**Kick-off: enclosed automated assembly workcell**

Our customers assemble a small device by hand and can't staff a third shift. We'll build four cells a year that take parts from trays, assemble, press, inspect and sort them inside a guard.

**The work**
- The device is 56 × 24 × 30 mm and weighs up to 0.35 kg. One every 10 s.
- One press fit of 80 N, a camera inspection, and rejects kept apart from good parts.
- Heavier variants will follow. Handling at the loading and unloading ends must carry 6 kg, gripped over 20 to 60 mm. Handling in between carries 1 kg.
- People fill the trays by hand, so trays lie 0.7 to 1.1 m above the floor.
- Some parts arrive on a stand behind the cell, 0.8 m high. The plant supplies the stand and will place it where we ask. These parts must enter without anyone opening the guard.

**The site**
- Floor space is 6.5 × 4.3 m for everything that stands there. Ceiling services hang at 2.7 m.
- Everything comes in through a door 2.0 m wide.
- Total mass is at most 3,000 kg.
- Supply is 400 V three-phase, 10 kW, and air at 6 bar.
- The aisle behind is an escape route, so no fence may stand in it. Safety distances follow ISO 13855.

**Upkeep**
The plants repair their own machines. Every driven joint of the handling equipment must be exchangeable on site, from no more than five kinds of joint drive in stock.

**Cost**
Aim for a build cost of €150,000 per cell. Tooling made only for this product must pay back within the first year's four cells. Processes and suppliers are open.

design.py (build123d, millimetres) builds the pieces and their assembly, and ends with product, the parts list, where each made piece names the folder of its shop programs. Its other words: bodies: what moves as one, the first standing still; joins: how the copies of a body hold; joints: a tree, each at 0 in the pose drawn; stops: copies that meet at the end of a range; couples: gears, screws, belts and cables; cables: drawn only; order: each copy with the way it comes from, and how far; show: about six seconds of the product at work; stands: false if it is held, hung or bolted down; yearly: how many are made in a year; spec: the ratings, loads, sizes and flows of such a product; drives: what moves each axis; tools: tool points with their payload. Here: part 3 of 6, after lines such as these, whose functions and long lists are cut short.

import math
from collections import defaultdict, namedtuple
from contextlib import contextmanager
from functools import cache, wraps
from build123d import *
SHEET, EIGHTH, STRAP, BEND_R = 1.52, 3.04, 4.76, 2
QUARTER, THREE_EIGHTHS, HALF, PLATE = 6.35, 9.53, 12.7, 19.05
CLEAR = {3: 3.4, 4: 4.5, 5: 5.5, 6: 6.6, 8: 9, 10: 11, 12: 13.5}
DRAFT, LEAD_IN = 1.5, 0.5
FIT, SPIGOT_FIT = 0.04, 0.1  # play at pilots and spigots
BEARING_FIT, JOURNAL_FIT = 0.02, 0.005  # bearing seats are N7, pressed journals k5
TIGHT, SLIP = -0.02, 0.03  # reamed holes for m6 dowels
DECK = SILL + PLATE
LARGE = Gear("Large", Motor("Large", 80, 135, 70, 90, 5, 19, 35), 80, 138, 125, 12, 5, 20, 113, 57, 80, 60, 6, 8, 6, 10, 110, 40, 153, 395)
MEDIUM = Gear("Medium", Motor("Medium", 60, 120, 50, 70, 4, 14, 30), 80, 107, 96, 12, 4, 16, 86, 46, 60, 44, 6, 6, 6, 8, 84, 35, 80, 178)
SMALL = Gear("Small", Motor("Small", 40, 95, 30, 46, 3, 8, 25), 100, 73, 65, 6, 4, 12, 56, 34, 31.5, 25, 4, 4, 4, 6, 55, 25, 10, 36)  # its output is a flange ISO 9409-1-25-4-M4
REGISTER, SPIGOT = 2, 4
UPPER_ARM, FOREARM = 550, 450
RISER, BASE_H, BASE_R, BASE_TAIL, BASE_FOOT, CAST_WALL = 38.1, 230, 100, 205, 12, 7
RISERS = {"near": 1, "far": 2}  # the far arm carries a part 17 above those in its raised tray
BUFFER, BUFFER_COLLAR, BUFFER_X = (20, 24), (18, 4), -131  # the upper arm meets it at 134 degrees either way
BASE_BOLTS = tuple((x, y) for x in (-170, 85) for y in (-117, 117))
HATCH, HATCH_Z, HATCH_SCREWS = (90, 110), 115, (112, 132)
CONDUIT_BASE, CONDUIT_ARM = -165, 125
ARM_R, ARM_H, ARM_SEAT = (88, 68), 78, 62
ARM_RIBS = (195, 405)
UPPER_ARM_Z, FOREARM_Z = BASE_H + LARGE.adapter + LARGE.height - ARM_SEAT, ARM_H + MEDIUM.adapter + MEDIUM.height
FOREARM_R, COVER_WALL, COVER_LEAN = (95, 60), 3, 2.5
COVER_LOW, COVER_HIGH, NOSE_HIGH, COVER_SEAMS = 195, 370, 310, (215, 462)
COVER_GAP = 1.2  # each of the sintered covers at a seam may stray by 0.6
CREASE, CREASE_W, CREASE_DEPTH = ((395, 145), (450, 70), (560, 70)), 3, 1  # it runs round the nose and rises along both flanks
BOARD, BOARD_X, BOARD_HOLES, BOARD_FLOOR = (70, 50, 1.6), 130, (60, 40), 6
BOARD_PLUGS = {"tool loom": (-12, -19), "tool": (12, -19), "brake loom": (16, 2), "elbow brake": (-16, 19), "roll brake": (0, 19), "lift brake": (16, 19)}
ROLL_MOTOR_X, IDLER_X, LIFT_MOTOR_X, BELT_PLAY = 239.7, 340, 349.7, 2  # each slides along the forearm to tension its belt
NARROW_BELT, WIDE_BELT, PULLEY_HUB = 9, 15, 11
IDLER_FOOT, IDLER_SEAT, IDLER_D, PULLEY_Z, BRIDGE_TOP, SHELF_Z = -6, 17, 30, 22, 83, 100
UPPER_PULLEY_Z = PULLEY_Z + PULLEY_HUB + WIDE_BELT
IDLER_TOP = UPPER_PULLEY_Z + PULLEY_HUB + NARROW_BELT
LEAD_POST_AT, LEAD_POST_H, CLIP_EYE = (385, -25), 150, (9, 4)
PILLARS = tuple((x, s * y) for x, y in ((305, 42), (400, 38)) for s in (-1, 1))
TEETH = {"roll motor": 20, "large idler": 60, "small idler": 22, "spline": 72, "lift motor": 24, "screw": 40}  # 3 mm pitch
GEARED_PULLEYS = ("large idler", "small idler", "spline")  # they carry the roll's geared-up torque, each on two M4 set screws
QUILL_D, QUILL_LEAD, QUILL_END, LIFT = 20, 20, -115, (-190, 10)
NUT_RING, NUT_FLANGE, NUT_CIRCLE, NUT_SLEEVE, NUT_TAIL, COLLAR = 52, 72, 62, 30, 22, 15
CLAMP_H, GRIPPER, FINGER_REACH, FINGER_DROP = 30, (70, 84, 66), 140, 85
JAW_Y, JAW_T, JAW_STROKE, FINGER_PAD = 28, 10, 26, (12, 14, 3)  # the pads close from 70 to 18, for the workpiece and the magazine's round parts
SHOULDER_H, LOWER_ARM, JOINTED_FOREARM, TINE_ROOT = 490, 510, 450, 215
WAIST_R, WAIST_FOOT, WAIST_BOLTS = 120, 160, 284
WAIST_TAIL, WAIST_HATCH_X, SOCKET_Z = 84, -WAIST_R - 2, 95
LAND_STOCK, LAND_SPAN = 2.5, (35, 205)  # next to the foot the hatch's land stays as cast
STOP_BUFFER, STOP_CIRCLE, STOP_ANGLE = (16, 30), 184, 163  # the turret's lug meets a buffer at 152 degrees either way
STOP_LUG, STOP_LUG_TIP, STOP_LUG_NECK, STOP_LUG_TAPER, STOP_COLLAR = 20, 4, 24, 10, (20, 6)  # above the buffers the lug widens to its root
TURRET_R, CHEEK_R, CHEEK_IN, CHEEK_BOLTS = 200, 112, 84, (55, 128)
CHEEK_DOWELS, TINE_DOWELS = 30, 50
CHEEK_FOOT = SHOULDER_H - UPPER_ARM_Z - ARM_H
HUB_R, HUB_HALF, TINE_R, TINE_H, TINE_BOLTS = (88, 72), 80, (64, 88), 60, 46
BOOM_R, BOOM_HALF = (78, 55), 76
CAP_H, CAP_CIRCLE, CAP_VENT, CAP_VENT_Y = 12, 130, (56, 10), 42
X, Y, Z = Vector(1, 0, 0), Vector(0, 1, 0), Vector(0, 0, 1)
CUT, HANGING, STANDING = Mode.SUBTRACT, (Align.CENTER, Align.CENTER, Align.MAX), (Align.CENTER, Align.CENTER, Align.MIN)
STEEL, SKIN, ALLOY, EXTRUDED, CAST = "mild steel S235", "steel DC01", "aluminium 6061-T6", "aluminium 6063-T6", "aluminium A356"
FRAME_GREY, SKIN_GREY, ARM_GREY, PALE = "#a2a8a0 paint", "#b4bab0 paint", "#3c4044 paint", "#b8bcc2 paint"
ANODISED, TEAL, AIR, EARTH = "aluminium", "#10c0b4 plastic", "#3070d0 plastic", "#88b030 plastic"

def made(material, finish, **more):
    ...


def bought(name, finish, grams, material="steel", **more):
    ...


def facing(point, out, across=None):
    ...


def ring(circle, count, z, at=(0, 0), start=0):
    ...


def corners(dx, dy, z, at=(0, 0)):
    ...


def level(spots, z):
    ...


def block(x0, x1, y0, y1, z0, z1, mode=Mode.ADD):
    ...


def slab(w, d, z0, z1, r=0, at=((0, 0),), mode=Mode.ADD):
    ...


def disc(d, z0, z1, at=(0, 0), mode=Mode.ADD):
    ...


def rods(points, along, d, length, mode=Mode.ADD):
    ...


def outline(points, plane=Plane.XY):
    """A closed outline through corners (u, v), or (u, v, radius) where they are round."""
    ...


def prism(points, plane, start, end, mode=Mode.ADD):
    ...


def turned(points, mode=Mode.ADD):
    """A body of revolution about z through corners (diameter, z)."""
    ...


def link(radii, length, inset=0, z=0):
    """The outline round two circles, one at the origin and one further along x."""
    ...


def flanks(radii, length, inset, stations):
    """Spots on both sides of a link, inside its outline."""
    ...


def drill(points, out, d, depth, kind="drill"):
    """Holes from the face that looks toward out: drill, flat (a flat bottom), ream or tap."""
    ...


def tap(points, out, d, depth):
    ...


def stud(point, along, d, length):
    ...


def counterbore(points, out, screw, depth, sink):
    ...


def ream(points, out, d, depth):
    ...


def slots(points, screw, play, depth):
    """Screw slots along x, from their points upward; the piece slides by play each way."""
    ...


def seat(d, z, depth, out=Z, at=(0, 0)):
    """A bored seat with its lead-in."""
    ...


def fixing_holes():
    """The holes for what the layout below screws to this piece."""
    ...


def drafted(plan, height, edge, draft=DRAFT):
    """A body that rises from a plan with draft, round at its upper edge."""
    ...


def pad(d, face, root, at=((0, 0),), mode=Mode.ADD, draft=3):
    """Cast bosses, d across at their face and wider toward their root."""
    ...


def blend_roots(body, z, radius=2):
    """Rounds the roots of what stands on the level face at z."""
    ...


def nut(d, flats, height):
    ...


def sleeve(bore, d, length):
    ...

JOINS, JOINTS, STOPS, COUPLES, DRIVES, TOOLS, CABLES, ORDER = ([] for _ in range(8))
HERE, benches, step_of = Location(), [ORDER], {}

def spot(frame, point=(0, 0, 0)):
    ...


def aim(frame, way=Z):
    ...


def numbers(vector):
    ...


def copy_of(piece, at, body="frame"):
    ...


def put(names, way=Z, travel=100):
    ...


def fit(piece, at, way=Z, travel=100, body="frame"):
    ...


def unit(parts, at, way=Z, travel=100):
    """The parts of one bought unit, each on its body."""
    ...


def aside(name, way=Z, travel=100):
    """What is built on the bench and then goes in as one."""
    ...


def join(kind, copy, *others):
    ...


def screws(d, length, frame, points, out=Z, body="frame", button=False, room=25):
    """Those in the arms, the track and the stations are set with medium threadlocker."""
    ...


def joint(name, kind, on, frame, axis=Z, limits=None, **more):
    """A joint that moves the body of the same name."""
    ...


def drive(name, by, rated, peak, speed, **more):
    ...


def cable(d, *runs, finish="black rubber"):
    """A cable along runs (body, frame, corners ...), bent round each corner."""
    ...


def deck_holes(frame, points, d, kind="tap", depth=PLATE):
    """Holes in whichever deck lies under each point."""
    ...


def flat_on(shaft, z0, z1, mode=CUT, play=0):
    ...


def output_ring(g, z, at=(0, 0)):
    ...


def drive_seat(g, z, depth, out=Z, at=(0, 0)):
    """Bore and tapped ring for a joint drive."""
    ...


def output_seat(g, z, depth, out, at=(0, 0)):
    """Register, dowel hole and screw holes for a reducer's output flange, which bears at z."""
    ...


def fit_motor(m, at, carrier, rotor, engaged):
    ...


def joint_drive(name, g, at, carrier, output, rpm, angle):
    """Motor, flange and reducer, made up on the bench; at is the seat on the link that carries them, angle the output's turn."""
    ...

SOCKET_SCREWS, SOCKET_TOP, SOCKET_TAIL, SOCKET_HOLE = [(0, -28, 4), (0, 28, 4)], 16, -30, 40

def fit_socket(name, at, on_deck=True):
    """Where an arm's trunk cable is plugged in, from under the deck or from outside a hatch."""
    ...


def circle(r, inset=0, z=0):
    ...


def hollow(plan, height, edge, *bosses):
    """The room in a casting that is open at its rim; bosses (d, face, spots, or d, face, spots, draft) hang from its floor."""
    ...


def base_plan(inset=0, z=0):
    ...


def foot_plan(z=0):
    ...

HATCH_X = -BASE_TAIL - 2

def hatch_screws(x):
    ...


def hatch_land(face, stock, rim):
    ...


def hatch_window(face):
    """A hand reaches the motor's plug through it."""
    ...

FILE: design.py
def scara_base_casting(stock=0):
    with BuildPart() as casting:
        add(drafted(base_plan(z=-stock), BASE_H - 3 + stock, 10))
        add(drafted(foot_plan(-stock), BASE_FOOT + stock, 3))
        pad(LARGE.d + 4, BASE_H + stock, BASE_H - 4)
        pad(66, BASE_H + stock, BASE_H - 4, [(CONDUIT_BASE + 12, 0)])
        blend_roots(casting, BASE_H - 3)
        hatch_land(HATCH_X, stock, -stock)
        add(hollow(base_plan(CAST_WALL, -stock), BASE_H - 13 + stock, 5), mode=CUT)
    return casting.part


@made(CAST, PALE)
def make_scara_base():
    with BuildPart() as base:
        add(scara_base_casting())
        drive_seat(LARGE, BASE_H, 13)
        seat(32.5, BASE_H, 13, at=(CONDUIT_BASE, 0))
        tap([(BUFFER_X, 0, BASE_H)], Z, 10, 13)
        drill(level(BASE_BOLTS, 0), -Z, CLEAR[10], BASE_FOOT)
        hatch_window(HATCH_X)
    return base.part


def stop_bolt(buffer, collar):
    """Both are (diameter, height of the top); the collar is drawn tight on its seat, with 40 N m."""
    with BuildPart() as bolt:
        disc(collar[0], 0, collar[1])
        disc(buffer[0], collar[1], buffer[1])
        stud((0, 0, 0), -Z, 10, 13)
        with BuildSketch(Plane.XY.offset(buffer[1])):
            RegularPolygon(3, 6, major_radius=False)
        extrude(amount=-5, mode=CUT)
    return bolt.part


@bought("shouldered stop bolt M10, class 10.9, collar 18 x 4, pin 12 with urethane sleeve 20 x 20", "black rubber", 38)
def make_buffer():  # the hard stop of a SCARA's first axis; the arm's rim meets it above the collar
    return stop_bolt(BUFFER, BUFFER_COLLAR)


RISER_BOLTS = corners(190, 150, RISER, (-50, 0))
TRUNK_X = -120


@made(ALLOY, ANODISED)
def make_scara_riser():
    with BuildPart() as riser:
        extrude(foot_plan(), RISER, dir=Z)
        slab(200, 110, 0, RISER, 20, [(-55, 0)], CUT)
        tap(level(BASE_BOLTS, RISER), Z, 10, RISER)
        counterbore(RISER_BOLTS, Z, 10, RISER, 12)
    return riser.part


@made(SKIN, PALE)
def make_base_hatch():
    with BuildPart() as hatch:
        slab(HATCH_SCREWS[0] + 16, HATCH_SCREWS[1] + 16, 0, SHEET, 6)
        drill(corners(*HATCH_SCREWS, SHEET), Z, CLEAR[4], SHEET)
    return hatch.part


ARM_SCREWS = [*flanks(ARM_R, UPPER_ARM, 8, range(90, 511, 70)), (UPPER_ARM + ARM_R[1] - 8, 0)]


def upper_arm_casting(stock=0):
    elbow = [(UPPER_ARM, 0)]
    with BuildPart() as casting:
        add(drafted(link(ARM_R, UPPER_ARM, z=-stock), ARM_H - 2 + stock, 22))
        pad(LARGE.out + 10, ARM_H + REGISTER + stock, ARM_H - 3)
        pad(MEDIUM.out + 20, ARM_H + REGISTER + stock, ARM_H - 3, elbow)
        blend_roots(casting, ARM_H - 2, 3)
        add(hollow(link(ARM_R, UPPER_ARM, CAST_WALL, -stock), ARM_H - 10 + stock, 15, (LARGE.out + 12, ARM_SEAT - REGISTER - stock, [(0, 0)]), (MEDIUM.out + 4, ARM_H - 13 - stock, elbow), (12, -stock, ARM_SCREWS)), mode=CUT)
        for x, y in flanks(ARM_R, UPPER_ARM, 5, ARM_RIBS)[1::2]:  # ribs
            loft([outline([(x - t, -w), (x + t, -w), (x + t, w), (x - t, w)], Plane.XY.offset(z)) for t, w, z in ((2.5, y, 25), (3.3, y, 56), (3.7, y - 9, ARM_H - 8))], ruled=True)
    return casting.part


@made(CAST, "#6a6e76 paint")
def make_upper_arm():
    with BuildPart() as arm:
        add(upper_arm_casting())
        output_seat(LARGE, ARM_SEAT, ARM_H + REGISTER - ARM_SEAT, -Z)
        output_seat(MEDIUM, ARM_H, 13, Z, (UPPER_ARM, 0))
        tap(level(ARM_SCREWS, 0), -Z, 5, 12)
    return arm.part


@made("aluminium 5052-H32", "#6a6e76 paint")
def make_upper_arm_lid():  # it closes the arm to a box, which carries the bent forearm in torsion
    with BuildPart() as plate:
        extrude(link(ARM_R, UPPER_ARM, 1), EIGHTH, dir=-Z)
        split(bisect_by=Plane.YZ.offset(LARGE.d / 2 + 6))
        drill(level(ARM_SCREWS, 0), Z, CLEAR[5], EIGHTH)
        drill([(UPPER_ARM, 0, 0)], Z, MEDIUM.out, EIGHTH)  # the driver's way to the elbow's screws
    return plate.part


QUILL_AT = (FOREARM, 0)
COVER_SCREWS = (
    [(-61, -61), (-61, 61), *flanks(FOREARM_R, FOREARM, 9, (195,))],
    flanks(FOREARM_R, FOREARM, 9, (275, 425)),
    [(FOREARM + 40, -31), (FOREARM + 40, 31)],
)
CONE_SCREWS, IDLER_SCREWS = [(0, -45), (0, 45)], [(0, -23), (0, 23)]
BRIDGE_SCREWS, BRIDGE_FOOT, MOTOR_PLATE_SCREWS = (22, 90), 8, (22, 58)


@made(ALLOY, ARM_GREY)
def make_forearm_plate():
    with BuildPart() as plate:
        extrude(link(FOREARM_R, FOREARM), PLATE, dir=Z)
        slab(124, 112, BOARD_FLOOR, PLATE, 12, [(BOARD_X, 0)], CUT)
        rods(corners(*BOARD_HOLES, BOARD_FLOOR, (BOARD_X, 0)), Z, 7, PLATE - BOARD_FLOOR)
        tap(corners(*BOARD_HOLES, PLATE, (BOARD_X, 0)), Z, 3, 10)
        drive_seat(MEDIUM, 0, PLATE, -Z)
        seat(NUT_RING, 0, PLATE, -Z, QUILL_AT)
        tap(ring(NUT_CIRCLE, 4, 0, QUILL_AT, 45), -Z, 4, PLATE)
        drill([(IDLER_X, 0, 0)], -Z, IDLER_D + 2 * BELT_PLAY + 1, PLATE, "flat")
        tap([(IDLER_X + x, y, 0) for x, y in IDLER_SCREWS] + corners(*BRIDGE_SCREWS, 0, (ROLL_MOTOR_X, 0)), -Z, 5, PLATE)
        counterbore(level(PILLARS, 0), -Z, 5, PLATE, 9)
        drill(level(sum(COVER_SCREWS, []), 0), -Z, 4.5, PLATE)
        drill(level(sum(COVER_SCREWS, []), 0), -Z, 9, 14, "flat")
        tap([(FOREARM + x, y, 0) for x, y in CONE_SCREWS], -Z, 4, PLATE)
    return plate.part


@cache
def cover_body(inset):
    """The forearm's skin: low over the elbow, rising to a hump over the quill."""
    side = [(-130, -5), (-130, COVER_LOW - 40 - inset), (10, COVER_LOW - inset, 250 - inset), (225 + inset / 2, COVER_LOW - inset, 80 + inset), (345 + inset / 2, COVER_HIGH - inset, 70 - inset), (560, COVER_HIGH - inset), (560, -5)]
    with BuildPart() as body:
        extrude(link(FOREARM_R, FOREARM, inset, PLATE), COVER_HIGH, dir=Z, taper=COVER_LEAN)
        prism(side, Plane.XZ, -120, 120, Mode.INTERSECT)
        fillet([e for e in body.edges() if e.bounding_box().min.Z > 100 and not (e.geom_type == GeomType.LINE and abs(e.tangent_at().Y) > 0.99)], 20 - inset)
    return body.part


def cover_skin():
    add(cover_body(0))
    add(cover_body(COVER_WALL), mode=CUT)
    with BuildPart(mode=Mode.PRIVATE) as crease:
        prism([*CREASE, *((x, z + CREASE_W) for x, z in CREASE[::-1])], Plane.XZ, -120, 120)
        add(cover_body(CREASE_DEPTH), mode=CUT)
    add(crease.part, mode=CUT)


def cover_bosses(spots):
    rods(level(spots, PLATE), Z, 14, 18)
    drill(level(spots, PLATE), -Z, 3.3, 14)


@made("PA12", ARM_GREY)
def make_elbow_cover():
    with BuildPart() as cover:
        cover_skin()
        block(COVER_SEAMS[0] - COVER_GAP, 600, -120, 120, 0, 400, CUT)
        cover_bosses(COVER_SCREWS[0])
        drill([(CONDUIT_ARM, 0, COVER_LOW)], Z, 32.5, COVER_WALL)
    return cover.part


@made("PA12", ARM_GREY)
def make_quill_cover():
    with BuildPart() as cover:
        cover_skin()
        block(-200, COVER_SEAMS[0], -120, 120, 0, 400, CUT)
        block(COVER_SEAMS[1] - COVER_GAP, 600, -120, 120, 0, NOSE_HIGH + COVER_GAP, CUT)
        cover_bosses(COVER_SCREWS[1])
    return cover.part


GREEN = "#1f7a2e paint"


@made("PA12", GREEN)
def make_nose_cover():
    """It comes off to grease the quill."""
    with BuildPart() as cover:
        cover_skin()
        block(COVER_SEAMS[1], 600, -120, 120, 0, NOSE_HIGH, Mode.INTERSECT)
        cover_bosses(COVER_SCREWS[2])
    return cover.part


@made("PA12", GREEN)
def make_quill_guard():
    with BuildPart() as guard:
        turned([(78, 0), (104, 0), (104, -18), (57, -52), (53, -74), (48, -74), (50, -50), (78, -28)])  # the stop collar passes through it
        counterbore(level(CONE_SCREWS, -36), -Z, 4, 36, 24)
    return guard.part


@bought("conduit fitting M32 x 1.5", "black plastic", 45, "PA6")
def make_conduit_fitting():
    with BuildPart() as fitting:
        turned([(0, 0), (42, 0), (42, 10), (37, 12), (37, 38), (0, 38)])
        stud((0, 0, 0), -Z, 32, 21)
        disc(27, -21, 38, mode=CUT)
    return fitting.part


@bought("lock nut M32 x 1.5", "black plastic", 8, "PA6")
def make_conduit_nut():
    with BuildPart() as body:
        add(nut(30, 41, 7))
        tap([(0, 0, 7)], Z, 32, 7)
    return body.part

def nut_bearing():
    with BuildPart() as outer:
        turned([(NUT_RING - FIT, 6), (NUT_RING - FIT, 0), (NUT_FLANGE, 0), (NUT_FLANGE, -6), (NUT_RING, -6), (NUT_RING, -20), (NUT_SLEEVE + 0.1, -20), (NUT_SLEEVE + 0.1, -16.05), (42.06, -16.05), (42.06, 2.05), (NUT_SLEEVE + 0.1, 2.05), (NUT_SLEEVE + 0.1, 6)])
        drill(ring(NUT_CIRCLE, 4, 0, start=45), Z, CLEAR[4], 6)
    return outer.part


def rotary_nut(splined):
    top = PULLEY_Z + PULLEY_HUB + (WIDE_BELT if splined else NARROW_BELT)
    with BuildPart() as inner:
        turned([(QUILL_D + 0.06, -NUT_TAIL), (NUT_SLEEVE, -NUT_TAIL), (NUT_SLEEVE, -16), (42, -16), (42, 2), (NUT_SLEEVE, 2), (NUT_SLEEVE, top), (QUILL_D + 0.06, top)])
        flat_on(NUT_SLEEVE, 12, top)
        if splined:
            rods([(0, side * (QUILL_D / 2 + 0.5), -NUT_TAIL) for side in (-1, 1)], Z, 3.9, top + NUT_TAIL)
    return inner.part


BALL_SCREW, BALL_SPLINE = "ball screw spline 20 x 20, hollow, with rotary nut", "rotary ball spline nut 20"
QUILL_TOP = SHELF_Z + QUARTER + NUT_TAIL - LIFT[0] + COLLAR


@bought(BALL_SCREW, "steel", 680)
def make_quill():
    with BuildPart() as shaft:
        turned([(12, QUILL_END), (QUILL_D - 1, QUILL_END), (QUILL_D, QUILL_END + LEAD_IN), (QUILL_D, QUILL_TOP), (12, QUILL_TOP)])
        rods([(0, side * (QUILL_D / 2 + 0.5), QUILL_END) for side in (-1, 1)], Z, 4, QUILL_TOP - QUILL_END, CUT)
    return shaft.part


@bought(BALL_SCREW, "steel", 240)
def make_screw_nut_bearing():
    return nut_bearing()


@bought(BALL_SCREW, "steel", 260)
def make_screw_nut():
    return rotary_nut(splined=False)


@bought(BALL_SPLINE, "steel", 240)
def make_spline_nut_bearing():
    return nut_bearing()


@bought(BALL_SPLINE, "steel", 260)
def make_spline_nut():
    return rotary_nut(splined=True)


@bought("clamping shaft collar 20 x 40 x 15, with its M6 screw", "blackened steel", 105)
def make_stop_collar():
    with BuildPart() as collar:
        turned([(QUILL_D, 0), (40, 0), (40, COLLAR), (QUILL_D, COLLAR)])
        block(0, 21, -0.75, 0.75, 0, COLLAR, CUT)
        rods([(15, 5, COLLAR / 2)], Y, 10.5, 16, CUT)
        rods([(15, 5, COLLAR / 2)], Y, 10, 6)  # the screw's head
    return collar.part


@bought("capsule slip ring 12 mm, six ways of 2 A", "black plastic", 12, "PBT-GF30")
def make_slip_ring():  # its core stays still while the quill turns; case and core are one solid
    with BuildPart() as capsule:
        turned([(0, -20), (11, -20), (12 - FIT, -19.5), (12 - FIT, 0), (18, 0), (18, 3), (0, 3)])
    return capsule.part


@made(ALLOY, ANODISED)
def make_lead_post():  # it holds the fixed end of the tool lead's loop
    return tapped_rod(LEAD_POST_H)


@bought("cable clamp for 4 mm, M5", "black plastic", 1, "PA6")
def make_cable_clamp():
    y, z = CLIP_EYE
    with BuildPart() as clip:
        block(-5, 5, -6, y, 0, 2)
        rods([(-5, y, z)], X, 7, 10)
        rods([(-5, y, z)], X, 4, 10, CUT)
        drill([(0, 0, 2)], Z, CLEAR[5], 2)
    return clip.part


def pitch_d(name):
    return round(TEETH[name] * 3 / math.pi, 1)


def pulley(name, bore, width=NARROW_BELT, far_flange=False):
    """A 3 mm pitch timing pulley, hub first, with one flange. Each belt has a flange above it on one pulley and below it on the other."""
    # its teeth are drawn as the pitch cylinder
    d, end = pitch_d(name), PULLEY_HUB + width
    rim = [(d, 8), (d, end), (d + 5, end), (d + 5, end + 1)] if far_flange else [(d + 5, 8), (d + 5, 9), (d, 9), (d, end)]
    with BuildPart() as body:
        turned([(bore + 0.02, 0), (bore + 10, 0), (bore + 10, 8), *rim, (bore + 0.02, rim[-1][1])])
        if name in GEARED_PULLEYS:
            for out in (X, Y):
                tap([out * (bore / 2 + 5) + Z * 4], out, 4, 6)
        else:
            tap([(bore / 2 + 5, 0, 4)], X, 3, 5.5)
    return body.part


def belt(radii, span, back, width):  # without its teeth
    with BuildPart() as loop:
        extrude(link(radii, span, -back), width, dir=Z)
        extrude(link(radii, span), width, dir=Z, mode=CUT)
    return loop.part


def small_belt(first, second, span, width=NARROW_BELT):
    return belt((pitch_d(first) / 2, pitch_d(second) / 2), span, 1.5, width)


PULLEY = "timing pulley 3M, {} teeth, bore {}".format


@bought(PULLEY(TEETH["roll motor"], 8), "aluminium", 12, "aluminium")
def make_roll_motor_pulley():
    return pulley("roll motor", 8)


@bought(PULLEY(TEETH["large idler"], 8), "aluminium", 90, "aluminium")
def make_large_idler_pulley():
    return pulley("large idler", 8)


@bought(PULLEY(TEETH["small idler"], 8), "aluminium", 18, "aluminium")
def make_small_idler_pulley():
    return pulley("small idler", 8, WIDE_BELT)


@bought(PULLEY(TEETH["spline"], NUT_SLEEVE), "aluminium", 155, "aluminium")
def make_spline_pulley():
    return pulley("spline", NUT_SLEEVE, WIDE_BELT, far_flange=True)


@bought(PULLEY(TEETH["lift motor"], 8), "aluminium", 16, "aluminium")
def make_lift_motor_pulley():
    return pulley("lift motor", 8)


@bought(PULLEY(TEETH["screw"], NUT_SLEEVE), "aluminium", 30, "aluminium")
def make_screw_pulley():
    return pulley("screw", NUT_SLEEVE)


@bought("timing belt 3M-324, 9 wide", "black rubber", 8, "rubber")
def make_first_roll_belt():
    return small_belt("roll motor", "large idler", IDLER_X - ROLL_MOTOR_X)


@bought("timing belt 3M-366, 15 wide", "black rubber", 14, "rubber")
def make_second_roll_belt():
    return small_belt("small idler", "spline", FOREARM - IDLER_X, WIDE_BELT)


@bought("timing belt 3M-297, 9 wide", "black rubber", 7, "rubber")
def make_lift_belt():
    return small_belt("lift motor", "screw", FOREARM - LIFT_MOTOR_X)


@bought("spacer ring 19 x 22 x 9", "steel", 6)
def make_idler_spacer():
    return sleeve(19, 22 - SPIGOT_FIT, IDLER_SEAT - IDLER_FOOT - 14)


IDLER_SHAFT = [(0, IDLER_FOOT), (7, IDLER_FOOT), (8 + JOURNAL_FIT, IDLER_FOOT + LEAD_IN), (8 + JOURNAL_FIT, IDLER_SEAT), (11, IDLER_SEAT), (11, PULLEY_Z), (8, PULLEY_Z), (8, IDLER_TOP - LEAD_IN), (7, IDLER_TOP), (0, IDLER_TOP)]
IDLER_HOUSING = [(0, IDLER_FOOT), (60, IDLER_FOOT), (60, 0), (IDLER_D, 0), (IDLER_D, PLATE - 1), (IDLER_D - 2, PLATE), (0, PLATE)]


@made("steel C45", "blackened steel")
def make_idler_shaft():
    with BuildPart() as shaft:
        turned(IDLER_SHAFT)
        flat_on(8, PULLEY_Z + 1, IDLER_TOP)
    return shaft.part


@made(ALLOY, ANODISED)
def make_idler_housing():  # it slides under the forearm plate to tension the second roll belt
    with BuildPart() as housing:
        turned(IDLER_HOUSING)
        drill([(0, 0, IDLER_FOOT)], -Z, 18, PLATE - IDLER_FOOT)
        seat(22 - BEARING_FIT, IDLER_FOOT, IDLER_SEAT - IDLER_FOOT, -Z)  # for two bearings 608
        slots(level(IDLER_SCREWS, IDLER_FOOT), 5, BELT_PLAY, -IDLER_FOOT)
    return housing.part


@made(ALLOY, ANODISED)
def make_motor_bridge():
    """It follows the idler, and slides further to tension the first roll belt."""
    height = BRIDGE_TOP - PLATE
    leg = [(24, height - 5, 7), (24, 0), (53, 0), (53, BRIDGE_FOOT), (32, BRIDGE_FOOT, 7), (32, height)]
    with BuildPart() as bridge:
        prism(leg + [(-y, *rest) for y, *rest in leg[::-1]], Plane.YZ, -22, 22)
        seat(SMALL.motor.pilot, height, 5)
        tap(ring(SMALL.motor.circle, 4, height, start=45), Z, 3, 6)
        slots(corners(*BRIDGE_SCREWS, 0), 5, 2 * BELT_PLAY, BRIDGE_FOOT)
    return bridge.part


def tapped_rod(length):
    with BuildPart() as rod:
        disc(HALF, 0, length)
        tap([(0, 0, 0)], -Z, 5, 14)
        tap([(0, 0, length)], Z, 5, 14)
    return rod.part


@made(ALLOY, ANODISED)
def make_pillar():
    return tapped_rod(SHELF_Z - PLATE)


@made(ALLOY, ANODISED)
def make_motor_plate():  # it slides on the lift plate to tension the lift belt
    with BuildPart() as plate:
        slab(44, 74, 0, QUARTER, 4)
        seat(SMALL.motor.pilot, QUARTER, QUARTER)
        tap(ring(SMALL.motor.circle, 4, QUARTER, start=45), Z, 3, QUARTER)
        slots(corners(*MOTOR_PLATE_SCREWS, 0), 5, BELT_PLAY, QUARTER)
    return plate.part


@made(ALLOY, ANODISED)
def make_lift_plate():
    with BuildPart() as plate:
        prism([(294, -51, 8), (FOREARM + 42, -42, 38), (FOREARM + 42, 42, 38), (294, 51, 8)], Plane.XY, 0, QUARTER)
        drill([(LIFT_MOTOR_X, 0, QUARTER)], Z, 34, QUARTER, "flat")
        tap(corners(*MOTOR_PLATE_SCREWS, 0, (LIFT_MOTOR_X, 0)), -Z, 5, QUARTER)
        seat(NUT_RING, QUARTER, QUARTER, at=QUILL_AT)
        tap(ring(NUT_CIRCLE, 4, QUARTER, QUILL_AT, 45), Z, 4, QUARTER)
        drill(level((*PILLARS, LEAD_POST_AT), QUARTER), Z, CLEAR[5], QUARTER)
    return plate.part


@made("FR4", "green plastic")
def make_forearm_board():
    """It fuses the tool's 24 V, passes on its commands and signals, and clamps the brake coils."""
    with BuildPart() as board:
        slab(*BOARD[:2], 0, BOARD[2])
        drill(corners(*BOARD_HOLES, BOARD[2]), Z, 3.2, BOARD[2])
    return board.part


CLAMP_FLOOR, CLAMP_SLIT, CLAMP_SCREW, GRIPPER_SCREWS = 3, 2, (21, 25, 13), [(-23, -14), (-23, 14)]
JAW_Z, FINGER_SCREWS = -CLAMP_FLOOR - GRIPPER[2] + 18, (43, 54)
GROOVE_SEAT = 8.87  # a set screw seats this far from the axis in one of the quill's grooves, and clocks the tool
SENSOR_SCREWS = [(-GRIPPER[0] / 2, y, -30) for y in (-20, 20)]


@made(ALLOY, ANODISED)
def make_tool_clamp():
    x, y, z = CLAMP_SCREW
    with BuildPart() as clamp:
        slab(GRIPPER[0], 2 * y, -CLAMP_FLOOR, CLAMP_H - CLAMP_FLOOR, 5)
        seat(QUILL_D, CLAMP_H - CLAMP_FLOOR, CLAMP_H - CLAMP_FLOOR)  # for a 20 h7 quill
        drill([(0, 0, CLAMP_H - CLAMP_FLOOR)], Z, 12, CLAMP_H)
        block(0, GRIPPER[0], -CLAMP_SLIT / 2, CLAMP_SLIT / 2, -CLAMP_FLOOR, CLAMP_H, CUT)
        counterbore([(x, y, z)], Y, 6, y, 8)
        tap([(x, -y, z)], -Y, 6, y)
        tap([(0, -y, z)], -Y, 3, y - QUILL_D / 2 + 0.5)
        counterbore(level(GRIPPER_SCREWS, CLAMP_H - CLAMP_FLOOR), Z, 5, CLAMP_H, 10)
    return clamp.part


GRIPPER_UNIT, PINION_D = "rack and pinion parallel gripper with servo motor, brake and built-in controller, 24 V 1.2 A, 140 N a jaw, 52 mm stroke", 8


def jaw_guide(play):
    return [(22 - play, -10 - play), (30 + play, -10 - play), (30 + play, -6 - play), (60, -6 - play), (60, 6 + play), (30 + play, 6 + play), (30 + play, 10 + play), (22 - play, 10 + play)]


@bought(GRIPPER_UNIT, "#9a9894 paint", 820, "aluminium")
def make_gripper_body():
    with BuildPart() as body:
        slab(*GRIPPER[:2], -CLAMP_FLOOR - GRIPPER[2], -CLAMP_FLOOR, 4)
        for y0, y1 in ((JAW_Y - JAW_STROKE, JAW_Y + JAW_T), (-JAW_Y - JAW_T, JAW_STROKE - JAW_Y)):
            prism([(x, z + JAW_Z) for x, z in jaw_guide(0.04)], Plane.XZ, y0, y1, CUT)
        block(16.9, 22, -JAW_Y - JAW_T - 0.1, JAW_Y + JAW_T + 0.1, JAW_Z - 8.1, JAW_Z + 8.1, CUT)
        rods([(-28, 0, JAW_Z)], X, PINION_D + 0.04, 45, CUT)
        rods([(-20.05, 0, JAW_Z)], X, 22.2, 28.1, CUT)
        tap(level(GRIPPER_SCREWS, -CLAMP_FLOOR), Z, 5, 13)
        tap(SENSOR_SCREWS, -X, 4, 10)
    return body.part


@bought(GRIPPER_UNIT, "steel", 55)
def make_gripper_jaw():
    with BuildPart() as jaw:
        prism(jaw_guide(0), Plane.XZ, -JAW_Y - JAW_T, -JAW_Y)
        block(17, 22, -4, JAW_Y + JAW_T, PINION_D / 2 + 0.05, 8)  # rack
        tap([(x, JAW_Y + JAW_T, 0) for x in FINGER_SCREWS], Y, 4, JAW_T)
    return jaw.part


@bought(GRIPPER_UNIT, "steel", 70)
def make_gripper_pinion():
    with BuildPart() as pinion:
        rods([(-27, 0, 0)], X, PINION_D, 48.5)
        rods([(-20, 0, 0)], X, 22, 28)  # geared rotor
    return pinion.part


@made(ALLOY, ANODISED)
def make_finger():
    with BuildPart() as finger:
        prism([(37, 9), (FINGER_REACH - 65, 9, 8), (FINGER_REACH - 35, -24, 8), (FINGER_REACH + 9, -24, 6), (FINGER_REACH + 7, -FINGER_DROP, 3), (FINGER_REACH - 7, -FINGER_DROP, 3),
               (FINGER_REACH - 9, -42, 8), (FINGER_REACH - 43, -42, 8), (FINGER_REACH - 73, -9, 8), (37, -9)], Plane.XY, 0, THREE_EIGHTHS)
        drill([(x, 0, THREE_EIGHTHS) for x in FINGER_SCREWS], Z, CLEAR[4], THREE_EIGHTHS)
    return finger.part


@made("rubber NBR", "black rubber")
def make_finger_pad():  # at 120 N a jaw and a friction of 0.6 the pair holds 144 N
    with BuildPart() as lining:
        slab(*FINGER_PAD[:2], 0, FINGER_PAD[2], 2)
    return lining.part


@bought("laser part sensor, 24 V", "#a8a4b0 plastic", 110, "ABS")
def make_part_sensor():
    with BuildPart() as sensor:
        slab(44, 56, -58, -8, 4, [(-GRIPPER[0] / 2 - 22, 0)])
        counterbore([(x - 44, y, z) for x, y, z in SENSOR_SCREWS], -X, 4, 44, 16)
    return sensor.part


def fit_pulley(name, bore, at, body, way):
    """at is the hub's end. The first set screw bears on the shaft's flat; all are set with medium threadlocker."""
    copy = fit(f"{name.capitalize()} pulley", at, way, 60, body)
    if name in GEARED_PULLEYS:
        for out, stand in ((X, 4), (Y, 5)):
            fit("Large set screw", at * facing(out * (bore / 2 + stand) + Z * 4, out), aim(at, out), 12, body)
    else:
        fit("Set screw", at * facing((bore / 2 + 4, 0, 4), X), aim(at, X), 12, body)
    return copy


def fit_conduit(at, wall, body):
    fit("Conduit fitting", at, Z, 50, body)
    fit("Conduit nut", at * Pos(0, 0, -wall - 7), -Z, 30, body)


DOWN = Rot(180, 0, 0)
CLEAR_OF_TABLE = {"near": 20, "far": 25}  # over a table the controller ends the quill's stroke sooner


def build_quill(name, arm, tool_angle):
    """The lift and roll drives on the forearm plate."""
    elbow, roll, lift, idler, screw = (f"{name} {part}" for part in ("elbow", "roll", "lift", "idler", "screw nut"))
    axis, lay, shelf = arm * Pos(FOREARM, 0, 0), arm * Pos(IDLER_X, 0, 0), SHELF_Z + QUARTER
    joint(roll, "hinge", elbow, axis, limits=(-360, 360))
    joint(lift, "slide", roll, axis, limits=LIFT, after={f"{name} shoulder": CLEAR_OF_TABLE[name]})
    joint(screw, "hinge", elbow, axis * Pos(0, 0, shelf))
    joint(idler, "hinge", elbow, lay)
    rolled = axis * Rot(0, 0, tool_angle)
    _, spline_nut = put([copy_of("Spline nut bearing", axis, elbow), copy_of("Spline nut", rolled, roll)], -Z)
    screws(4, 16, axis, ring(NUT_CIRCLE, 4, -6, start=45), -Z, elbow)
    rings = {"Idler outer ring": elbow, "Idler inner ring": idler}
    with aside(f"{idler} housing", -Z):
        housing = fit("Idler housing", lay, body=elbow)
        bearings = [unit(rings, lay * Pos(0, 0, IDLER_SEAT - 7), -Z, 40)]
        shaft = fit("Idler shaft", lay, body=idler)  # while a sleeve can still back the first bearing's inner ring
        fit("Idler spacer", lay * Pos(0, 0, IDLER_FOOT + 7), -Z, 40, elbow)
        bearings.append(unit(rings, lay * Pos(0, 0, IDLER_FOOT), -Z, 40))
    screws(5, 16, lay, level(IDLER_SCREWS, IDLER_FOOT), -Z, elbow)
    for outer, inner in bearings:
        join("press", outer, housing)
        join("press", inner, shaft)
    small = fit_pulley("small idler", 8, lay * Pos(0, 0, PULLEY_Z), idler, Z)
    second = fit("Second roll belt", lay * Pos(0, 0, PULLEY_Z + 10), body=elbow)
    spline = fit_pulley("spline", NUT_SLEEVE, rolled * Pos(0, 0, PULLEY_Z), roll, Z)
    large = fit_pulley("large idler", 8, lay * Pos(0, 0, UPPER_PULLEY_Z), idler, Z)
    first = fit("First roll belt", arm * Pos(ROLL_MOTOR_X, 0, UPPER_PULLEY_Z + 10), body=elbow)
    with aside(f"{roll} motor"):
        fit("Motor bridge", arm * Pos(ROLL_MOTOR_X, 0, PLATE), body=elbow)
        at = arm * Pos(ROLL_MOTOR_X, 0, BRIDGE_TOP) * DOWN
        roll_motor = fit_motor(SMALL.motor, at, elbow, f"{roll} rotor", 5)
        roll_pulley = fit_pulley("roll motor", 8, at * Pos(0, 0, 6), f"{roll} rotor", -Z)
    screws(5, 20, arm, corners(*BRIDGE_SCREWS, PLATE + BRIDGE_FOOT, (ROLL_MOTOR_X, 0)), Z, elbow)
    put([copy_of("Pillar", arm * Pos(x, y, PLATE), elbow) for x, y in PILLARS])
    screws(5, 20, arm, level(PILLARS, 9), -Z, elbow)
    with aside(f"{lift} drive", Z, 320):
        fit("Lift plate", arm * Pos(0, 0, SHELF_Z), body=elbow)
        _, screw_nut, quill = put([copy_of("Screw nut bearing", axis * Pos(0, 0, shelf) * DOWN, elbow), copy_of("Screw nut", axis * Pos(0, 0, shelf) * DOWN, screw), copy_of("Quill", rolled, lift)], Z, 250)
        screws(4, 12, axis, ring(NUT_CIRCLE, 4, shelf + 6, start=45), Z, elbow)
        with aside(f"{lift} motor"):
            fit("Motor plate", arm * Pos(LIFT_MOTOR_X, 0, shelf), body=elbow)
            at = arm * Pos(LIFT_MOTOR_X, 0, shelf + QUARTER) * Rot(0, 180, 0)
            lift_motor = fit_motor(SMALL.motor, at, elbow, f"{lift} rotor", QUARTER)
            lift_pulley = fit_pulley("lift motor", 8, at * Pos(0, 0, QUARTER + 1), f"{lift} rotor", -Z)
        third = fit("Lift belt", arm * Pos(LIFT_MOTOR_X, 0, shelf - 20), -Z, 240, elbow)
        screw_pulley = fit("Screw pulley", axis * Pos(0, 0, shelf - 30), -Z, 240, screw)
        fit("Set screw", axis * facing((NUT_SLEEVE / 2 + 4, 0, shelf - 26), X), aim(axis, X), 40, screw)
        screws(5, 12, arm, corners(*MOTOR_PLATE_SCREWS, shelf + QUARTER, (LIFT_MOTOR_X, 0)), Z, elbow)
        post = arm * Pos(*LEAD_POST_AT, shelf)
        fit("Lead post", post, body=elbow)
        screws(5, 16, post, [(0, 0, -QUARTER)], -Z, elbow)
        fit("Cable clamp", post * Pos(0, 0, LEAD_POST_H), Z, 20, elbow)
        screws(5, 12, post, [(0, 0, LEAD_POST_H + 2)], Z, elbow, button=True)
    screws(5, 16, arm, level(PILLARS, shelf), Z, elbow)
    upper = fit("Stop collar", axis * Pos(0, 0, QUILL_TOP - COLLAR), Z, 40, lift)
    lower = fit("Stop collar", axis * Pos(0, 0, -NUT_TAIL - LIFT[1] - COLLAR), -Z, 110, lift)
    join("clamp", upper, quill)
    join("clamp", lower, quill)
    join("glue", fit("Slip ring", axis * Pos(0, 0, QUILL_TOP), Z, 40, lift), quill)  # retaining compound
    STOPS.extend({"joint": lift, "at": end, "between": pair} for end, pair in zip(LIFT, ([upper, screw_nut], [lower, spline_nut])))
    COUPLES.extend([
        {"follows": idler, "drive": roll, "between": [small, spline], "belt": second},
        {"follows": f"{roll} rotor", "drive": idler, "between": [roll_pulley, large], "belt": first},
        {"follows": screw, "drive": lift, "ratio": -360 / QUILL_LEAD, "between": [screw_nut, quill], "unit": True},  # it also turns with the roll
        {"follows": f"{lift} rotor", "drive": screw, "between": [lift_pulley, screw_pulley], "belt": third},
    ])
    drive(roll, roll_motor, 3, 9, 2000, brake=True)
    drive(lift, lift_motor, 150, 450, 1000, brake=True, **{"with": roll})
    return quill


def build_gripper(name, at, quill):
    lift, rotor, jaws = f"{name} lift", f"{name} pinion", (f"{name} grip", f"{name} second jaw")
    with aside(f"{name} gripper", -Z, 45):
        body, pinion, first, second = put([copy_of("Gripper body", at, lift), copy_of("Gripper pinion", at * Pos(0, 0, JAW_Z), rotor), *(copy_of("Gripper jaw", at * Pos(0, 0, JAW_Z) * turn, jaw) for turn, jaw in zip((HERE, DOWN), jaws))])
        clamp = fit("Tool clamp", at, body=lift)
        screws(5, 30, at, level(GRIPPER_SCREWS, CLAMP_H - CLAMP_FLOOR - 10), Z, lift)
        fit("Part sensor", at, aim(at, -X), body=lift)
        screws(4, 35, at, [(x - 28, y, z) for x, y, z in SENSOR_SCREWS], -X, lift)
        for jaw, side in zip(jaws, (1, -1)):
            outside = side * (JAW_Y + JAW_T + THREE_EIGHTHS)
            with aside(f"{jaw} finger", aim(at, Y * side), 40):
                finger = fit("Finger", at * facing((0, max(outside, side * (JAW_Y + JAW_T)), JAW_Z), -Y, X), body=jaw)
                tip = facing((FINGER_REACH, side * (JAW_Y + JAW_T), JAW_Z - FINGER_DROP + FINGER_PAD[1] / 2), Y * -side, X)
                join("glue", fit("Finger pad", at * tip, aim(at * tip), 20, jaw), finger)
            screws(4, 20, at, [(x, outside, JAW_Z) for x in FINGER_SCREWS], Y * side, jaw)
            joint(jaw, "slide", lift, at * Pos(26, side * (JAW_Y + JAW_T / 2), JAW_Z), Y * -side, (0, JAW_STROKE))
    x, y, z = CLAMP_SCREW
    fit("Set screw", at * facing((0, -GROOVE_SEAT - 5, z), -Y), aim(at, -Y), 20, lift)
    screws(6, 40, at, [(x, y - 8, z)], Y, lift)
    join("clamp", clamp, quill)
    joint(rotor, "hinge", lift, at * Pos(12, 0, JAW_Z), X)
    COUPLES.append({"follows": rotor, "drive": jaws[0], "ratio": math.degrees(2 / PINION_D), "between": [pinion, first], "unit": True})
    COUPLES.append({"follows": jaws[1], "drive": rotor, "ratio": math.radians(PINION_D / 2), "between": [second, pinion], "unit": True})
    drive(jaws[0], (body, pinion), 120, 140, 50)
    TOOLS.append({"on": body, "at": numbers(spot(at, (FINGER_REACH, 0, JAW_Z - FINGER_DROP))), "payload_kg": 6})


def build_scara(name, foot, heading, shoulder_angle, elbow_angle, tool_angle):
    shoulder, elbow, lift = f"{name} shoulder", f"{name} elbow", f"{name} lift"
    deck = Pos(*foot, DECK) * Rot(0, 0, heading)
    rise = RISERS[name] * RISER
    base = deck * Pos(0, 0, rise)
    upper = base * Pos(0, 0, UPPER_ARM_Z) * Rot(0, 0, shoulder_angle)
    arm = upper * Pos(UPPER_ARM, 0, FOREARM_Z) * Rot(0, 0, elbow_angle)
    joint(shoulder, "hinge", "frame", upper * Pos(0, 0, ARM_SEAT - 10), limits=(-132 - shoulder_angle, 132 - shoulder_angle))
    joint(elbow, "hinge", shoulder, arm * Pos(0, 0, -MEDIUM.height), limits=(-145 - elbow_angle, 145 - elbow_angle))
    fit_socket(name, deck * Pos(TRUNK_X, 0, 0))
    for k in range(RISERS[name]):
        fit("Scara riser", deck * Pos(0, 0, k * RISER))
    deck_holes(deck, RISER_BOLTS, 10)
    screws(10, 40 * RISERS[name], deck, level(RISER_BOLTS, rise - 12))
    with aside(f"{name} base"):
        fit("Scara base", base)
        fit_conduit(base * Pos(CONDUIT_BASE, 0, BASE_H), 13, "frame")
        fit("Buffer", base * Pos(BUFFER_X, 0, BASE_H))
    screws(10, 40, base, level(BASE_BOLTS, BASE_FOOT))
    joint_drive(shoulder, LARGE, base * Pos(0, 0, BASE_H) * Rot(0, 0, 180), "frame", shoulder, 4800, shoulder_angle + 180)
    fit("Base hatch", base * facing((HATCH_X, 0, HATCH_Z), -X, Y), aim(base, -X), 30)
    screws(4, 10, base, hatch_screws(HATCH_X - SHEET), -X, button=True)
    with aside(f"{name} upper arm"):
        fit("Upper arm", upper, body=shoulder)
        fit("Upper arm lid", upper, -Z, 30, shoulder)
        screws(5, 12, upper, level(ARM_SCREWS, -EIGHTH), -Z, shoulder, button=True)
    screws(8, 30, upper, output_ring(LARGE, ARM_H + REGISTER), Z, shoulder)
    with aside(f"{name} forearm", Z, 200):
        fit("Forearm plate", arm, body=elbow)
        joint_drive(elbow, MEDIUM, arm * DOWN, elbow, shoulder, 5600, elbow_angle + 180)
        quill = build_quill(name, arm, tool_angle)
        fit("Forearm board", arm * Pos(BOARD_X, 0, PLATE), body=elbow)
        screws(3, 10, arm, corners(*BOARD_HOLES, PLATE + BOARD[2], (BOARD_X, 0)), Z, elbow)
        with aside(f"{elbow} cover", Z, 200):
            fit("Elbow cover", arm, body=elbow)
            fit_conduit(arm * Pos(CONDUIT_ARM, 0, COVER_LOW), COVER_WALL, elbow)
        fit("Quill cover", arm, Z, 350, elbow)
        fit("Nose cover", arm, aim(arm, X), 80, elbow)
        put([copy_of("Tapping screw", arm * Pos(x, y, 14) * DOWN, elbow) for x, y in sum(COVER_SCREWS, [])], -Z, 50)
        fit("Quill guard", arm * Pos(FOREARM, 0, 0), -Z, 140, elbow)
        screws(4, 20, arm * Pos(FOREARM, 0, 0), level(CONE_SCREWS, -12), -Z, elbow)
    screws(6, 25, upper, output_ring(MEDIUM, ARM_H - 13, (UPPER_ARM, 0)), -Z, shoulder, room=80)
    tool = arm * Pos(FOREARM, 0, QUILL_END) * Rot(0, 0, tool_angle)
    build_gripper(name, tool, quill)

    start, end = spot(base, (CONDUIT_BASE, 0, BASE_H + 20)), spot(arm, (CONDUIT_ARM, 0, COVER_LOW + 20))
    across = Vector(end.X - start.X, end.Y - start.Y, 0)
    crown = Vector(start.X, start.Y, end.Z + 165) + across * 0.6
    arch = [[body, numbers(p), numbers(way)] for body, p, way in (("frame", start, Z), ("frame", start + Z * 130, Z), (shoulder, crown, across.normalized()), (elbow, end + Z * 20, -Z), (elbow, end, -Z))]
    CABLES.append({"d": 26, "finish": "#505458 plastic", "through": arch})
    socket = BASE_H - SPIGOT - LARGE.motor.length + 11
    cable(7, ("frame", base, (TRUNK_X + 10, 0, SOCKET_TOP - rise), (TRUNK_X + 10, 0, socket), (-0.58 * LARGE.motor.frame, 0, socket)))
    cable(12, ("frame", base, (TRUNK_X - 6, 0, SOCKET_TOP - rise), (TRUNK_X - 6, 0, 40), (CONDUIT_BASE, 0, 150), (CONDUIT_BASE, 0, BASE_H + 20)))
    CABLES[-1]["through"] += arch[1:]  # the loom runs on inside the conduit
    inlet, plug = COVER_LOW + 20, 0.58 * SMALL.motor.frame
    cable(7, (elbow, arm, (CONDUIT_ARM - 8, 0, inlet), (CONDUIT_ARM - 8, 0, 113), (0.58 * MEDIUM.motor.frame, 0, 113)))
    for dx, loom in ((0, "tool loom"), (7, "brake loom")):
        cable(5, (elbow, arm, *board_lead(loom), (CONDUIT_ARM + dx, 0, 90), (CONDUIT_ARM + dx, 0, inlet)))
    cable(3, (elbow, arm, *board_lead("elbow brake"), (75, 5, 105), (0.58 * MEDIUM.motor.frame, 5, 105)))
    cable(3, (elbow, arm, *board_lead("roll brake"), (200, 32, 115), (290, 32, 125), (290, 5, 159), (ROLL_MOTOR_X + plug, 5, 159)))
    cable(3, (elbow, arm, *board_lead("lift brake"), (200, 36, 105), (300, 36, 125), (300, 5, 189), (LIFT_MOTOR_X - plug, 5, 189)))
    cable(5, (elbow, arm, (CONDUIT_ARM + 2, -8, inlet), (CONDUIT_ARM + 2, -8, 135), (200, -40, 135), (310, -40, 145), (310, 0, 167), (ROLL_MOTOR_X + plug, 0, 167)))
    cable(5, (elbow, arm, (CONDUIT_ARM + 2, 8, inlet), (CONDUIT_ARM + 2, 8, 135), (200, 40, 135), (260, 40, 190), (295, 0, 197), (LIFT_MOTOR_X - plug, 0, 197)))
    # The tool's six-core lead hangs from its clamp in a loop that rolls down with the quill; the slip ring takes the turning
    y, z = LEAD_POST_AT[1] + CLIP_EYE[0], SHELF_Z + QUARTER + LEAD_POST_H + CLIP_EYE[1]
    x, sag, bow = FOREARM - 42, z - 45, QUILL_TOP + 19
    loop = [(x, y, z), (x, y, sag), (x, -y, sag), (x, -y, bow), (FOREARM, 0, bow)]
    cable(4, (elbow, arm, *board_lead("tool"), (200, -48, 115), (290, -42, 170), (335, y, z), *loop), (lift, arm, (FOREARM, 0, QUILL_TOP + 3)))
    cable(4, (lift, tool, (0, 0, QUILL_TOP - QUILL_END - 20), (0, 0, -CLAMP_FLOOR)))
    x, y = GRIPPER[0] / 2, GRIPPER[1] / 2
    cable(3, (lift, tool, (15 - x, y, -20), (15 - x, y + 14, -20), (-x - 22, y + 14, -20), (-x - 22, 28, -20)))  # the sensor plugs into the gripper


def board_lead(plug):
    x, y = BOARD_PLUGS[plug]
    return [(BOARD_X + x, y, PLATE + z) for z in (BOARD[2], 36)]


# ---------------------------------------------------------------- jointed arm

WAIST_LEAD, TURRET_LEAD, HUB_LEAD, BOOM_LEAD, WRIST_LEAD = (-88, 0), (0, -116), (56, 0), (50, 0), (345, 0)  # cable ways
CHEEK_H, CHEEK_SEAT = 79, HUB_HALF + LARGE.adapter + LARGE.height - CHEEK_IN
TINE_L, TINE_SEAT = LOWER_ARM - TINE_ROOT, BOOM_HALF + MEDIUM.adapter + MEDIUM.height - HUB_HALF
HUB_H, BOOM_H, SHELL_SEAT, BLEND = 2 * HUB_HALF - HALF, 2 * BOOM_HALF - THREE_EIGHTHS, 13, 9
HUB_SCREWS = [(10 - HUB_R[0], 0), *flanks(HUB_R, TINE_ROOT, 10, (20, 140)), (TINE_ROOT + HUB_R[1] - 10, 0)]
BOOM_SCREWS = [(10 - BOOM_R[0], 0), *flanks(BOOM_R, JOINTED_FOREARM, 10, (110, 300)), (JOINTED_FOREARM + BOOM_R[1] - 10, 0)]
HUB_DOWELS, BOOM_DOWELS = flanks(HUB_R, TINE_ROOT, 10, (80,)), flanks(BOOM_R, JOINTED_FOREARM, 10, (20,))
WAIST_BUFFERS = [ring(STOP_CIRCLE, 1, BASE_H, start=side * STOP_ANGLE)[0] for side in (-1, 1)]


def tine_bolts(z, x=0):
    return ring(2 * TINE_BOLTS, 4, z, (x, 0))[1:]


def cheek_bolts(z):
    return corners(2 * CHEEK_BOLTS[0], 2 * CHEEK_BOLTS[1], z)


def tine_dowels(z, x=0, r=TINE_DOWELS):
    return ring(2 * r, 4, z, (x, 0), 45)[1:3]


def cheek_dowels(z):
    return corners(2 * CHEEK_DOWELS, 2 * CHEEK_BOLTS[1], z)


def waist_plan(inset=0, z=0):
    """Round, with a flat tail for the hatch."""
    r, w = WAIST_R - inset, WAIST_TAIL - inset
    x = -math.sqrt(r**2 - w**2)
    with BuildSketch(Plane.XY.offset(z)) as sketch:
        with BuildLine():
            ThreePointArc((x, -w), (r, 0), (x, w))
            Polyline((x, w), (-r, w), (-r, -w), (x, -w))
        make_face()
        fillet(sketch.vertices().group_by(Axis.X)[1], 15 + inset)
        fillet(sketch.vertices().group_by(Axis.X)[0], 22 - inset)
    return sketch.sketch


def waist_casting(stock=0):
    with BuildPart() as casting:
        add(drafted(waist_plan(z=-stock), BASE_H - 3 + stock, 8))
        add(drafted(circle(WAIST_FOOT, z=-stock), BASE_FOOT + stock, 3))
        pad(LARGE.d + 4, BASE_H + stock, BASE_H - 4)
        pad(20, BASE_H + stock, BASE_H - 4, WAIST_BUFFERS)
        blend_roots(casting, BASE_H - 3)
        blend_roots(casting, BASE_FOOT, 4)
        hatch_land(WAIST_HATCH_X, LAND_STOCK, -stock)
        add(hollow(waist_plan(CAST_WALL, -stock), BASE_H - SHELL_SEAT + stock, 5), mode=CUT)
    return casting.part


@made(CAST, PALE)
def make_waist_base():
    with BuildPart() as base:
        add(waist_casting())
        drive_seat(LARGE, BASE_H, SHELL_SEAT)
        drill([(*WAIST_LEAD, BASE_H - 3)], Z, 22, SHELL_SEAT)
        tap(WAIST_BUFFERS, Z, 10, SHELL_SEAT)
        drill(ring(WAIST_BOLTS, 4, 0, start=45), -Z, CLEAR[10], BASE_FOOT)
        block(-WAIST_FOOT, WAIST_HATCH_X, -WAIST_TAIL, WAIST_TAIL, *LAND_SPAN, CUT)
        hatch_window(WAIST_HATCH_X)
    return base.part


@bought("shouldered stop bolt M10, class 10.9, collar 20 x 6, pin 12 with urethane sleeve 16 x 24", "black rubber", 45)
def make_waist_buffer():  # the hard stop of a jointed arm's waist; the lug passes over its collar
    return stop_bolt(STOP_BUFFER, STOP_COLLAR)


@made("aluminium 5052-H32", PALE)
def make_socket_hatch():  # the rear arm is plugged in here, outside its column
    with BuildPart() as hatch:
        slab(HATCH_SCREWS[0] + 16, HATCH_SCREWS[1] + 16, 0, QUARTER, 6)
        drill(corners(*HATCH_SCREWS, QUARTER), Z, CLEAR[4], QUARTER)
        fixing_holes()
    return hatch.part


def turret_casting(stock=0):
    with BuildPart() as casting:
        add(drafted(circle(TURRET_R, z=-stock), ARM_H - 2 + stock, 10))
        pad(2 * TURRET_R - 26, ARM_H + stock, ARM_H - 3)
        lug = [(STOP_CIRCLE / 2, 0)]
        add(hollow(circle(TURRET_R, CAST_WALL, -stock), ARM_H - 10 + stock, 5, (LARGE.out + 12, ARM_SEAT - REGISTER - stock, [(0, 0)]), (22, ARM_H - 14 - stock, cheek_bolts(0)), (STOP_LUG, STOP_LUG_TIP, lug), (STOP_LUG, STOP_LUG_NECK, lug, STOP_LUG_TAPER)), mode=CUT)
    return casting.part


ORANGE, YELLOW = "#d85a28 paint", "#dcc41c paint"


@made(CAST, ORANGE)
def make_turret():
    with BuildPart() as turret:
        add(turret_casting())
        output_seat(LARGE, ARM_SEAT, ARM_H - ARM_SEAT, -Z)
        drill(cheek_bolts(ARM_H), Z, CLEAR[8], 14)
        ream(cheek_dowels(ARM_H), Z, 6 + TIGHT, 10)
        drill([(*TURRET_LEAD, ARM_H)], Z, 22, 10)
    return turret.part

def cheek_casting(stock=0):
    """The origin lies on the shoulder's axis, the foot toward +x."""
    radii, lean = (CHEEK_R, 78), math.tan(math.radians(DRAFT))
    with BuildPart() as room:
        add(hollow(link(radii, 260, CAST_WALL, -stock), CHEEK_H - 10 + stock, 18, (LARGE.out + 12, CHEEK_SEAT - REGISTER - stock, [(0, 0)])))
        split(bisect_by=Plane((CHEEK_FOOT - 16, 0, 0), z_dir=(-1, 0, -lean)))
    with BuildPart() as casting:
        add(drafted(link(radii, 260, z=-stock), CHEEK_H - 2 + stock, 25))
        split(bisect_by=Plane((CHEEK_FOOT + stock, 0, CHEEK_H), z_dir=(-1, 0, -lean * bool(stock))))
        pad(LARGE.out + 10, CHEEK_H + stock, CHEEK_H - 3)
        blend_roots(casting, CHEEK_H - 2)
        add(room.part, mode=CUT)
    return casting.part


@made(CAST, ORANGE)
def make_cheek():
    with BuildPart() as cheek:
        add(cheek_casting())
        output_seat(LARGE, CHEEK_SEAT, CHEEK_H - CHEEK_SEAT, -Z)
        tap([(CHEEK_FOOT, side * CHEEK_BOLTS[0], CHEEK_BOLTS[1] - CHEEK_IN) for side in (-1, 1)], X, 8, 18)
        ream([(CHEEK_FOOT, side * CHEEK_DOWELS, CHEEK_BOLTS[1] - CHEEK_IN) for side in (-1, 1)], X, 6 + SLIP, 18)
        drill([(CHEEK_FOOT, 0, -TURRET_LEAD[1] - CHEEK_IN)], X, 22, 18)
    return cheek.part


def bossed(plan, d, spots, z):
    """A room's plan, with screw bosses blended into its wall."""
    with BuildSketch(Plane.XY.offset(z)) as sketch:
        add(plan)
        with Locations(*[p[:2] for p in spots]):
            Circle(d / 2, mode=CUT)
        offset(amount=-BLEND)
        offset(amount=BLEND)
    return sketch.sketch


def shell_casting(radii, length, height, pads, bosses, stock):
    """A deep link that a lid closes, with a pad at each end."""
    with BuildPart() as casting:
        add(drafted(link(radii, length, z=-stock), height - 5 + stock, 10))
        for d, x in zip(pads, (0, length)):
            pad(d, height + stock, height - 6, [(x, 0)])
        add(hollow(bossed(link(radii, length, CAST_WALL - 1), 16, bosses, -stock), height - SHELL_SEAT + stock, 4), mode=CUT)
    return casting.part


def hub_casting(stock=0):
    return shell_casting(HUB_R, TINE_ROOT, HUB_H, (LARGE.d + 4, 2 * TINE_BOLTS + 22), HUB_SCREWS + HUB_DOWELS, stock)


@made(CAST, YELLOW)
def make_lower_arm():
    with BuildPart() as hub:
        add(hub_casting())
        drive_seat(LARGE, HUB_H, SHELL_SEAT + 2)
        tap(tine_bolts(HUB_H, TINE_ROOT), Z, 8, SHELL_SEAT)
        tap(level(HUB_SCREWS, 0), -Z, 5, 14)
        ream(tine_dowels(HUB_H, TINE_ROOT), Z, 6 + TIGHT, SHELL_SEAT)
        ream(level(HUB_DOWELS, 0), -Z, 6 + TIGHT, 10)
    return hub.part


def boom_casting(stock=0):
    return shell_casting(BOOM_R, JOINTED_FOREARM, BOOM_H, (MEDIUM.d + 4, SMALL.d + 4), BOOM_SCREWS + BOOM_DOWELS, stock)


@made(CAST, YELLOW)
def make_jointed_forearm():
    with BuildPart() as boom:
        add(boom_casting())
        drive_seat(MEDIUM, BOOM_H, SHELL_SEAT)
        drive_seat(SMALL, BOOM_H, SHELL_SEAT, at=(JOINTED_FOREARM, 0))
        drill([(*WRIST_LEAD, BOOM_H - 5)], Z, 22, 8)
        tap(level(BOOM_SCREWS, 0), -Z, 5, 14)
        ream(level(BOOM_DOWELS, 0), -Z, 6 + TIGHT, 10)
    return boom.part


def lid(radii, length, thickness, lid_screws, lid_dowels, leads):
    """It lies under the link's rim and seats the trunnion bearing from outside."""
    extrude(link(radii, length), thickness, dir=-Z)
    drill([(0, 0, -thickness)], -Z, 33, thickness, "flat")
    seat(37 - BEARING_FIT, -thickness, 7, -Z)
    counterbore(level(lid_screws, -thickness), -Z, 5, thickness, 5.5)
    drill(level(leads, -thickness), -Z, 22, thickness)
    ream(level(lid_dowels, -thickness), -Z, 6 + SLIP, thickness)


@made(ALLOY, YELLOW)
def make_lower_arm_lid():
    with BuildPart() as plate:
        lid(HUB_R, TINE_ROOT, HALF, HUB_SCREWS, HUB_DOWELS, [HUB_LEAD, (TINE_ROOT, 0)])
        tap(tine_bolts(-HALF, TINE_ROOT), -Z, 8, HALF)
        ream(tine_dowels(-HALF, TINE_ROOT), -Z, 6 + TIGHT, HALF)
    return plate.part


@made(ALLOY, YELLOW)
def make_forearm_lid():
    with BuildPart() as plate:
        lid(BOOM_R, JOINTED_FOREARM, THREE_EIGHTHS, BOOM_SCREWS, BOOM_DOWELS, [BOOM_LEAD])
    return plate.part


def tine_casting(stock=0):
    elbow = [(TINE_L, 0)]
    with BuildPart() as casting:
        add(drafted(link(TINE_R, TINE_L, z=-stock), TINE_H + stock, 8))
        pad(MEDIUM.out + 10, TINE_H + 2 + stock, TINE_H - 1, elbow)
        blend_roots(casting, TINE_H)
        add(hollow(bossed(link(TINE_R, TINE_L, CAST_WALL - 1), 26, tine_bolts(0) + tine_dowels(0, r=TINE_DOWELS + 6), -stock), TINE_H - 6 + stock, 4, (MEDIUM.out + 12, TINE_SEAT - REGISTER - stock, elbow)), mode=CUT)
    return casting.part


@made(CAST, YELLOW)
def make_fork_tine():
    with BuildPart() as tine:
        add(tine_casting())
        output_seat(MEDIUM, TINE_SEAT, TINE_H + 2 - TINE_SEAT, -Z, (TINE_L, 0))
        counterbore(tine_bolts(TINE_H), Z, 8, TINE_H, 12)
        ream(tine_dowels(0), -Z, 6 + SLIP, 10)
        tap(ring(CAP_CIRCLE, 3, TINE_H, (TINE_L, 0)), Z, 4, CAST_WALL - 1)
    return tine.part


@made("PA12", YELLOW)
def make_elbow_cap():
    """A round cover over the elbow's screws, with two vents."""
    with BuildPart() as cap:
        disc(2 * TINE_R[1], 0, CAP_H)
        fillet(cap.faces().sort_by(Axis.Z)[-1].edges(), COVER_WALL)
        disc(2 * (TINE_R[1] - COVER_WALL), 0, CAP_H - COVER_WALL, mode=CUT)
        rods(ring(CAP_CIRCLE, 3, 0), Z, 14, CAP_H)
        counterbore(ring(CAP_CIRCLE, 3, CAP_H), Z, 4, CAP_H, CAP_H / 2)
        slab(*CAP_VENT, 0, CAP_H, 4, [(0, side * CAP_VENT_Y) for side in (-1, 1)], CUT)
    return cap.part
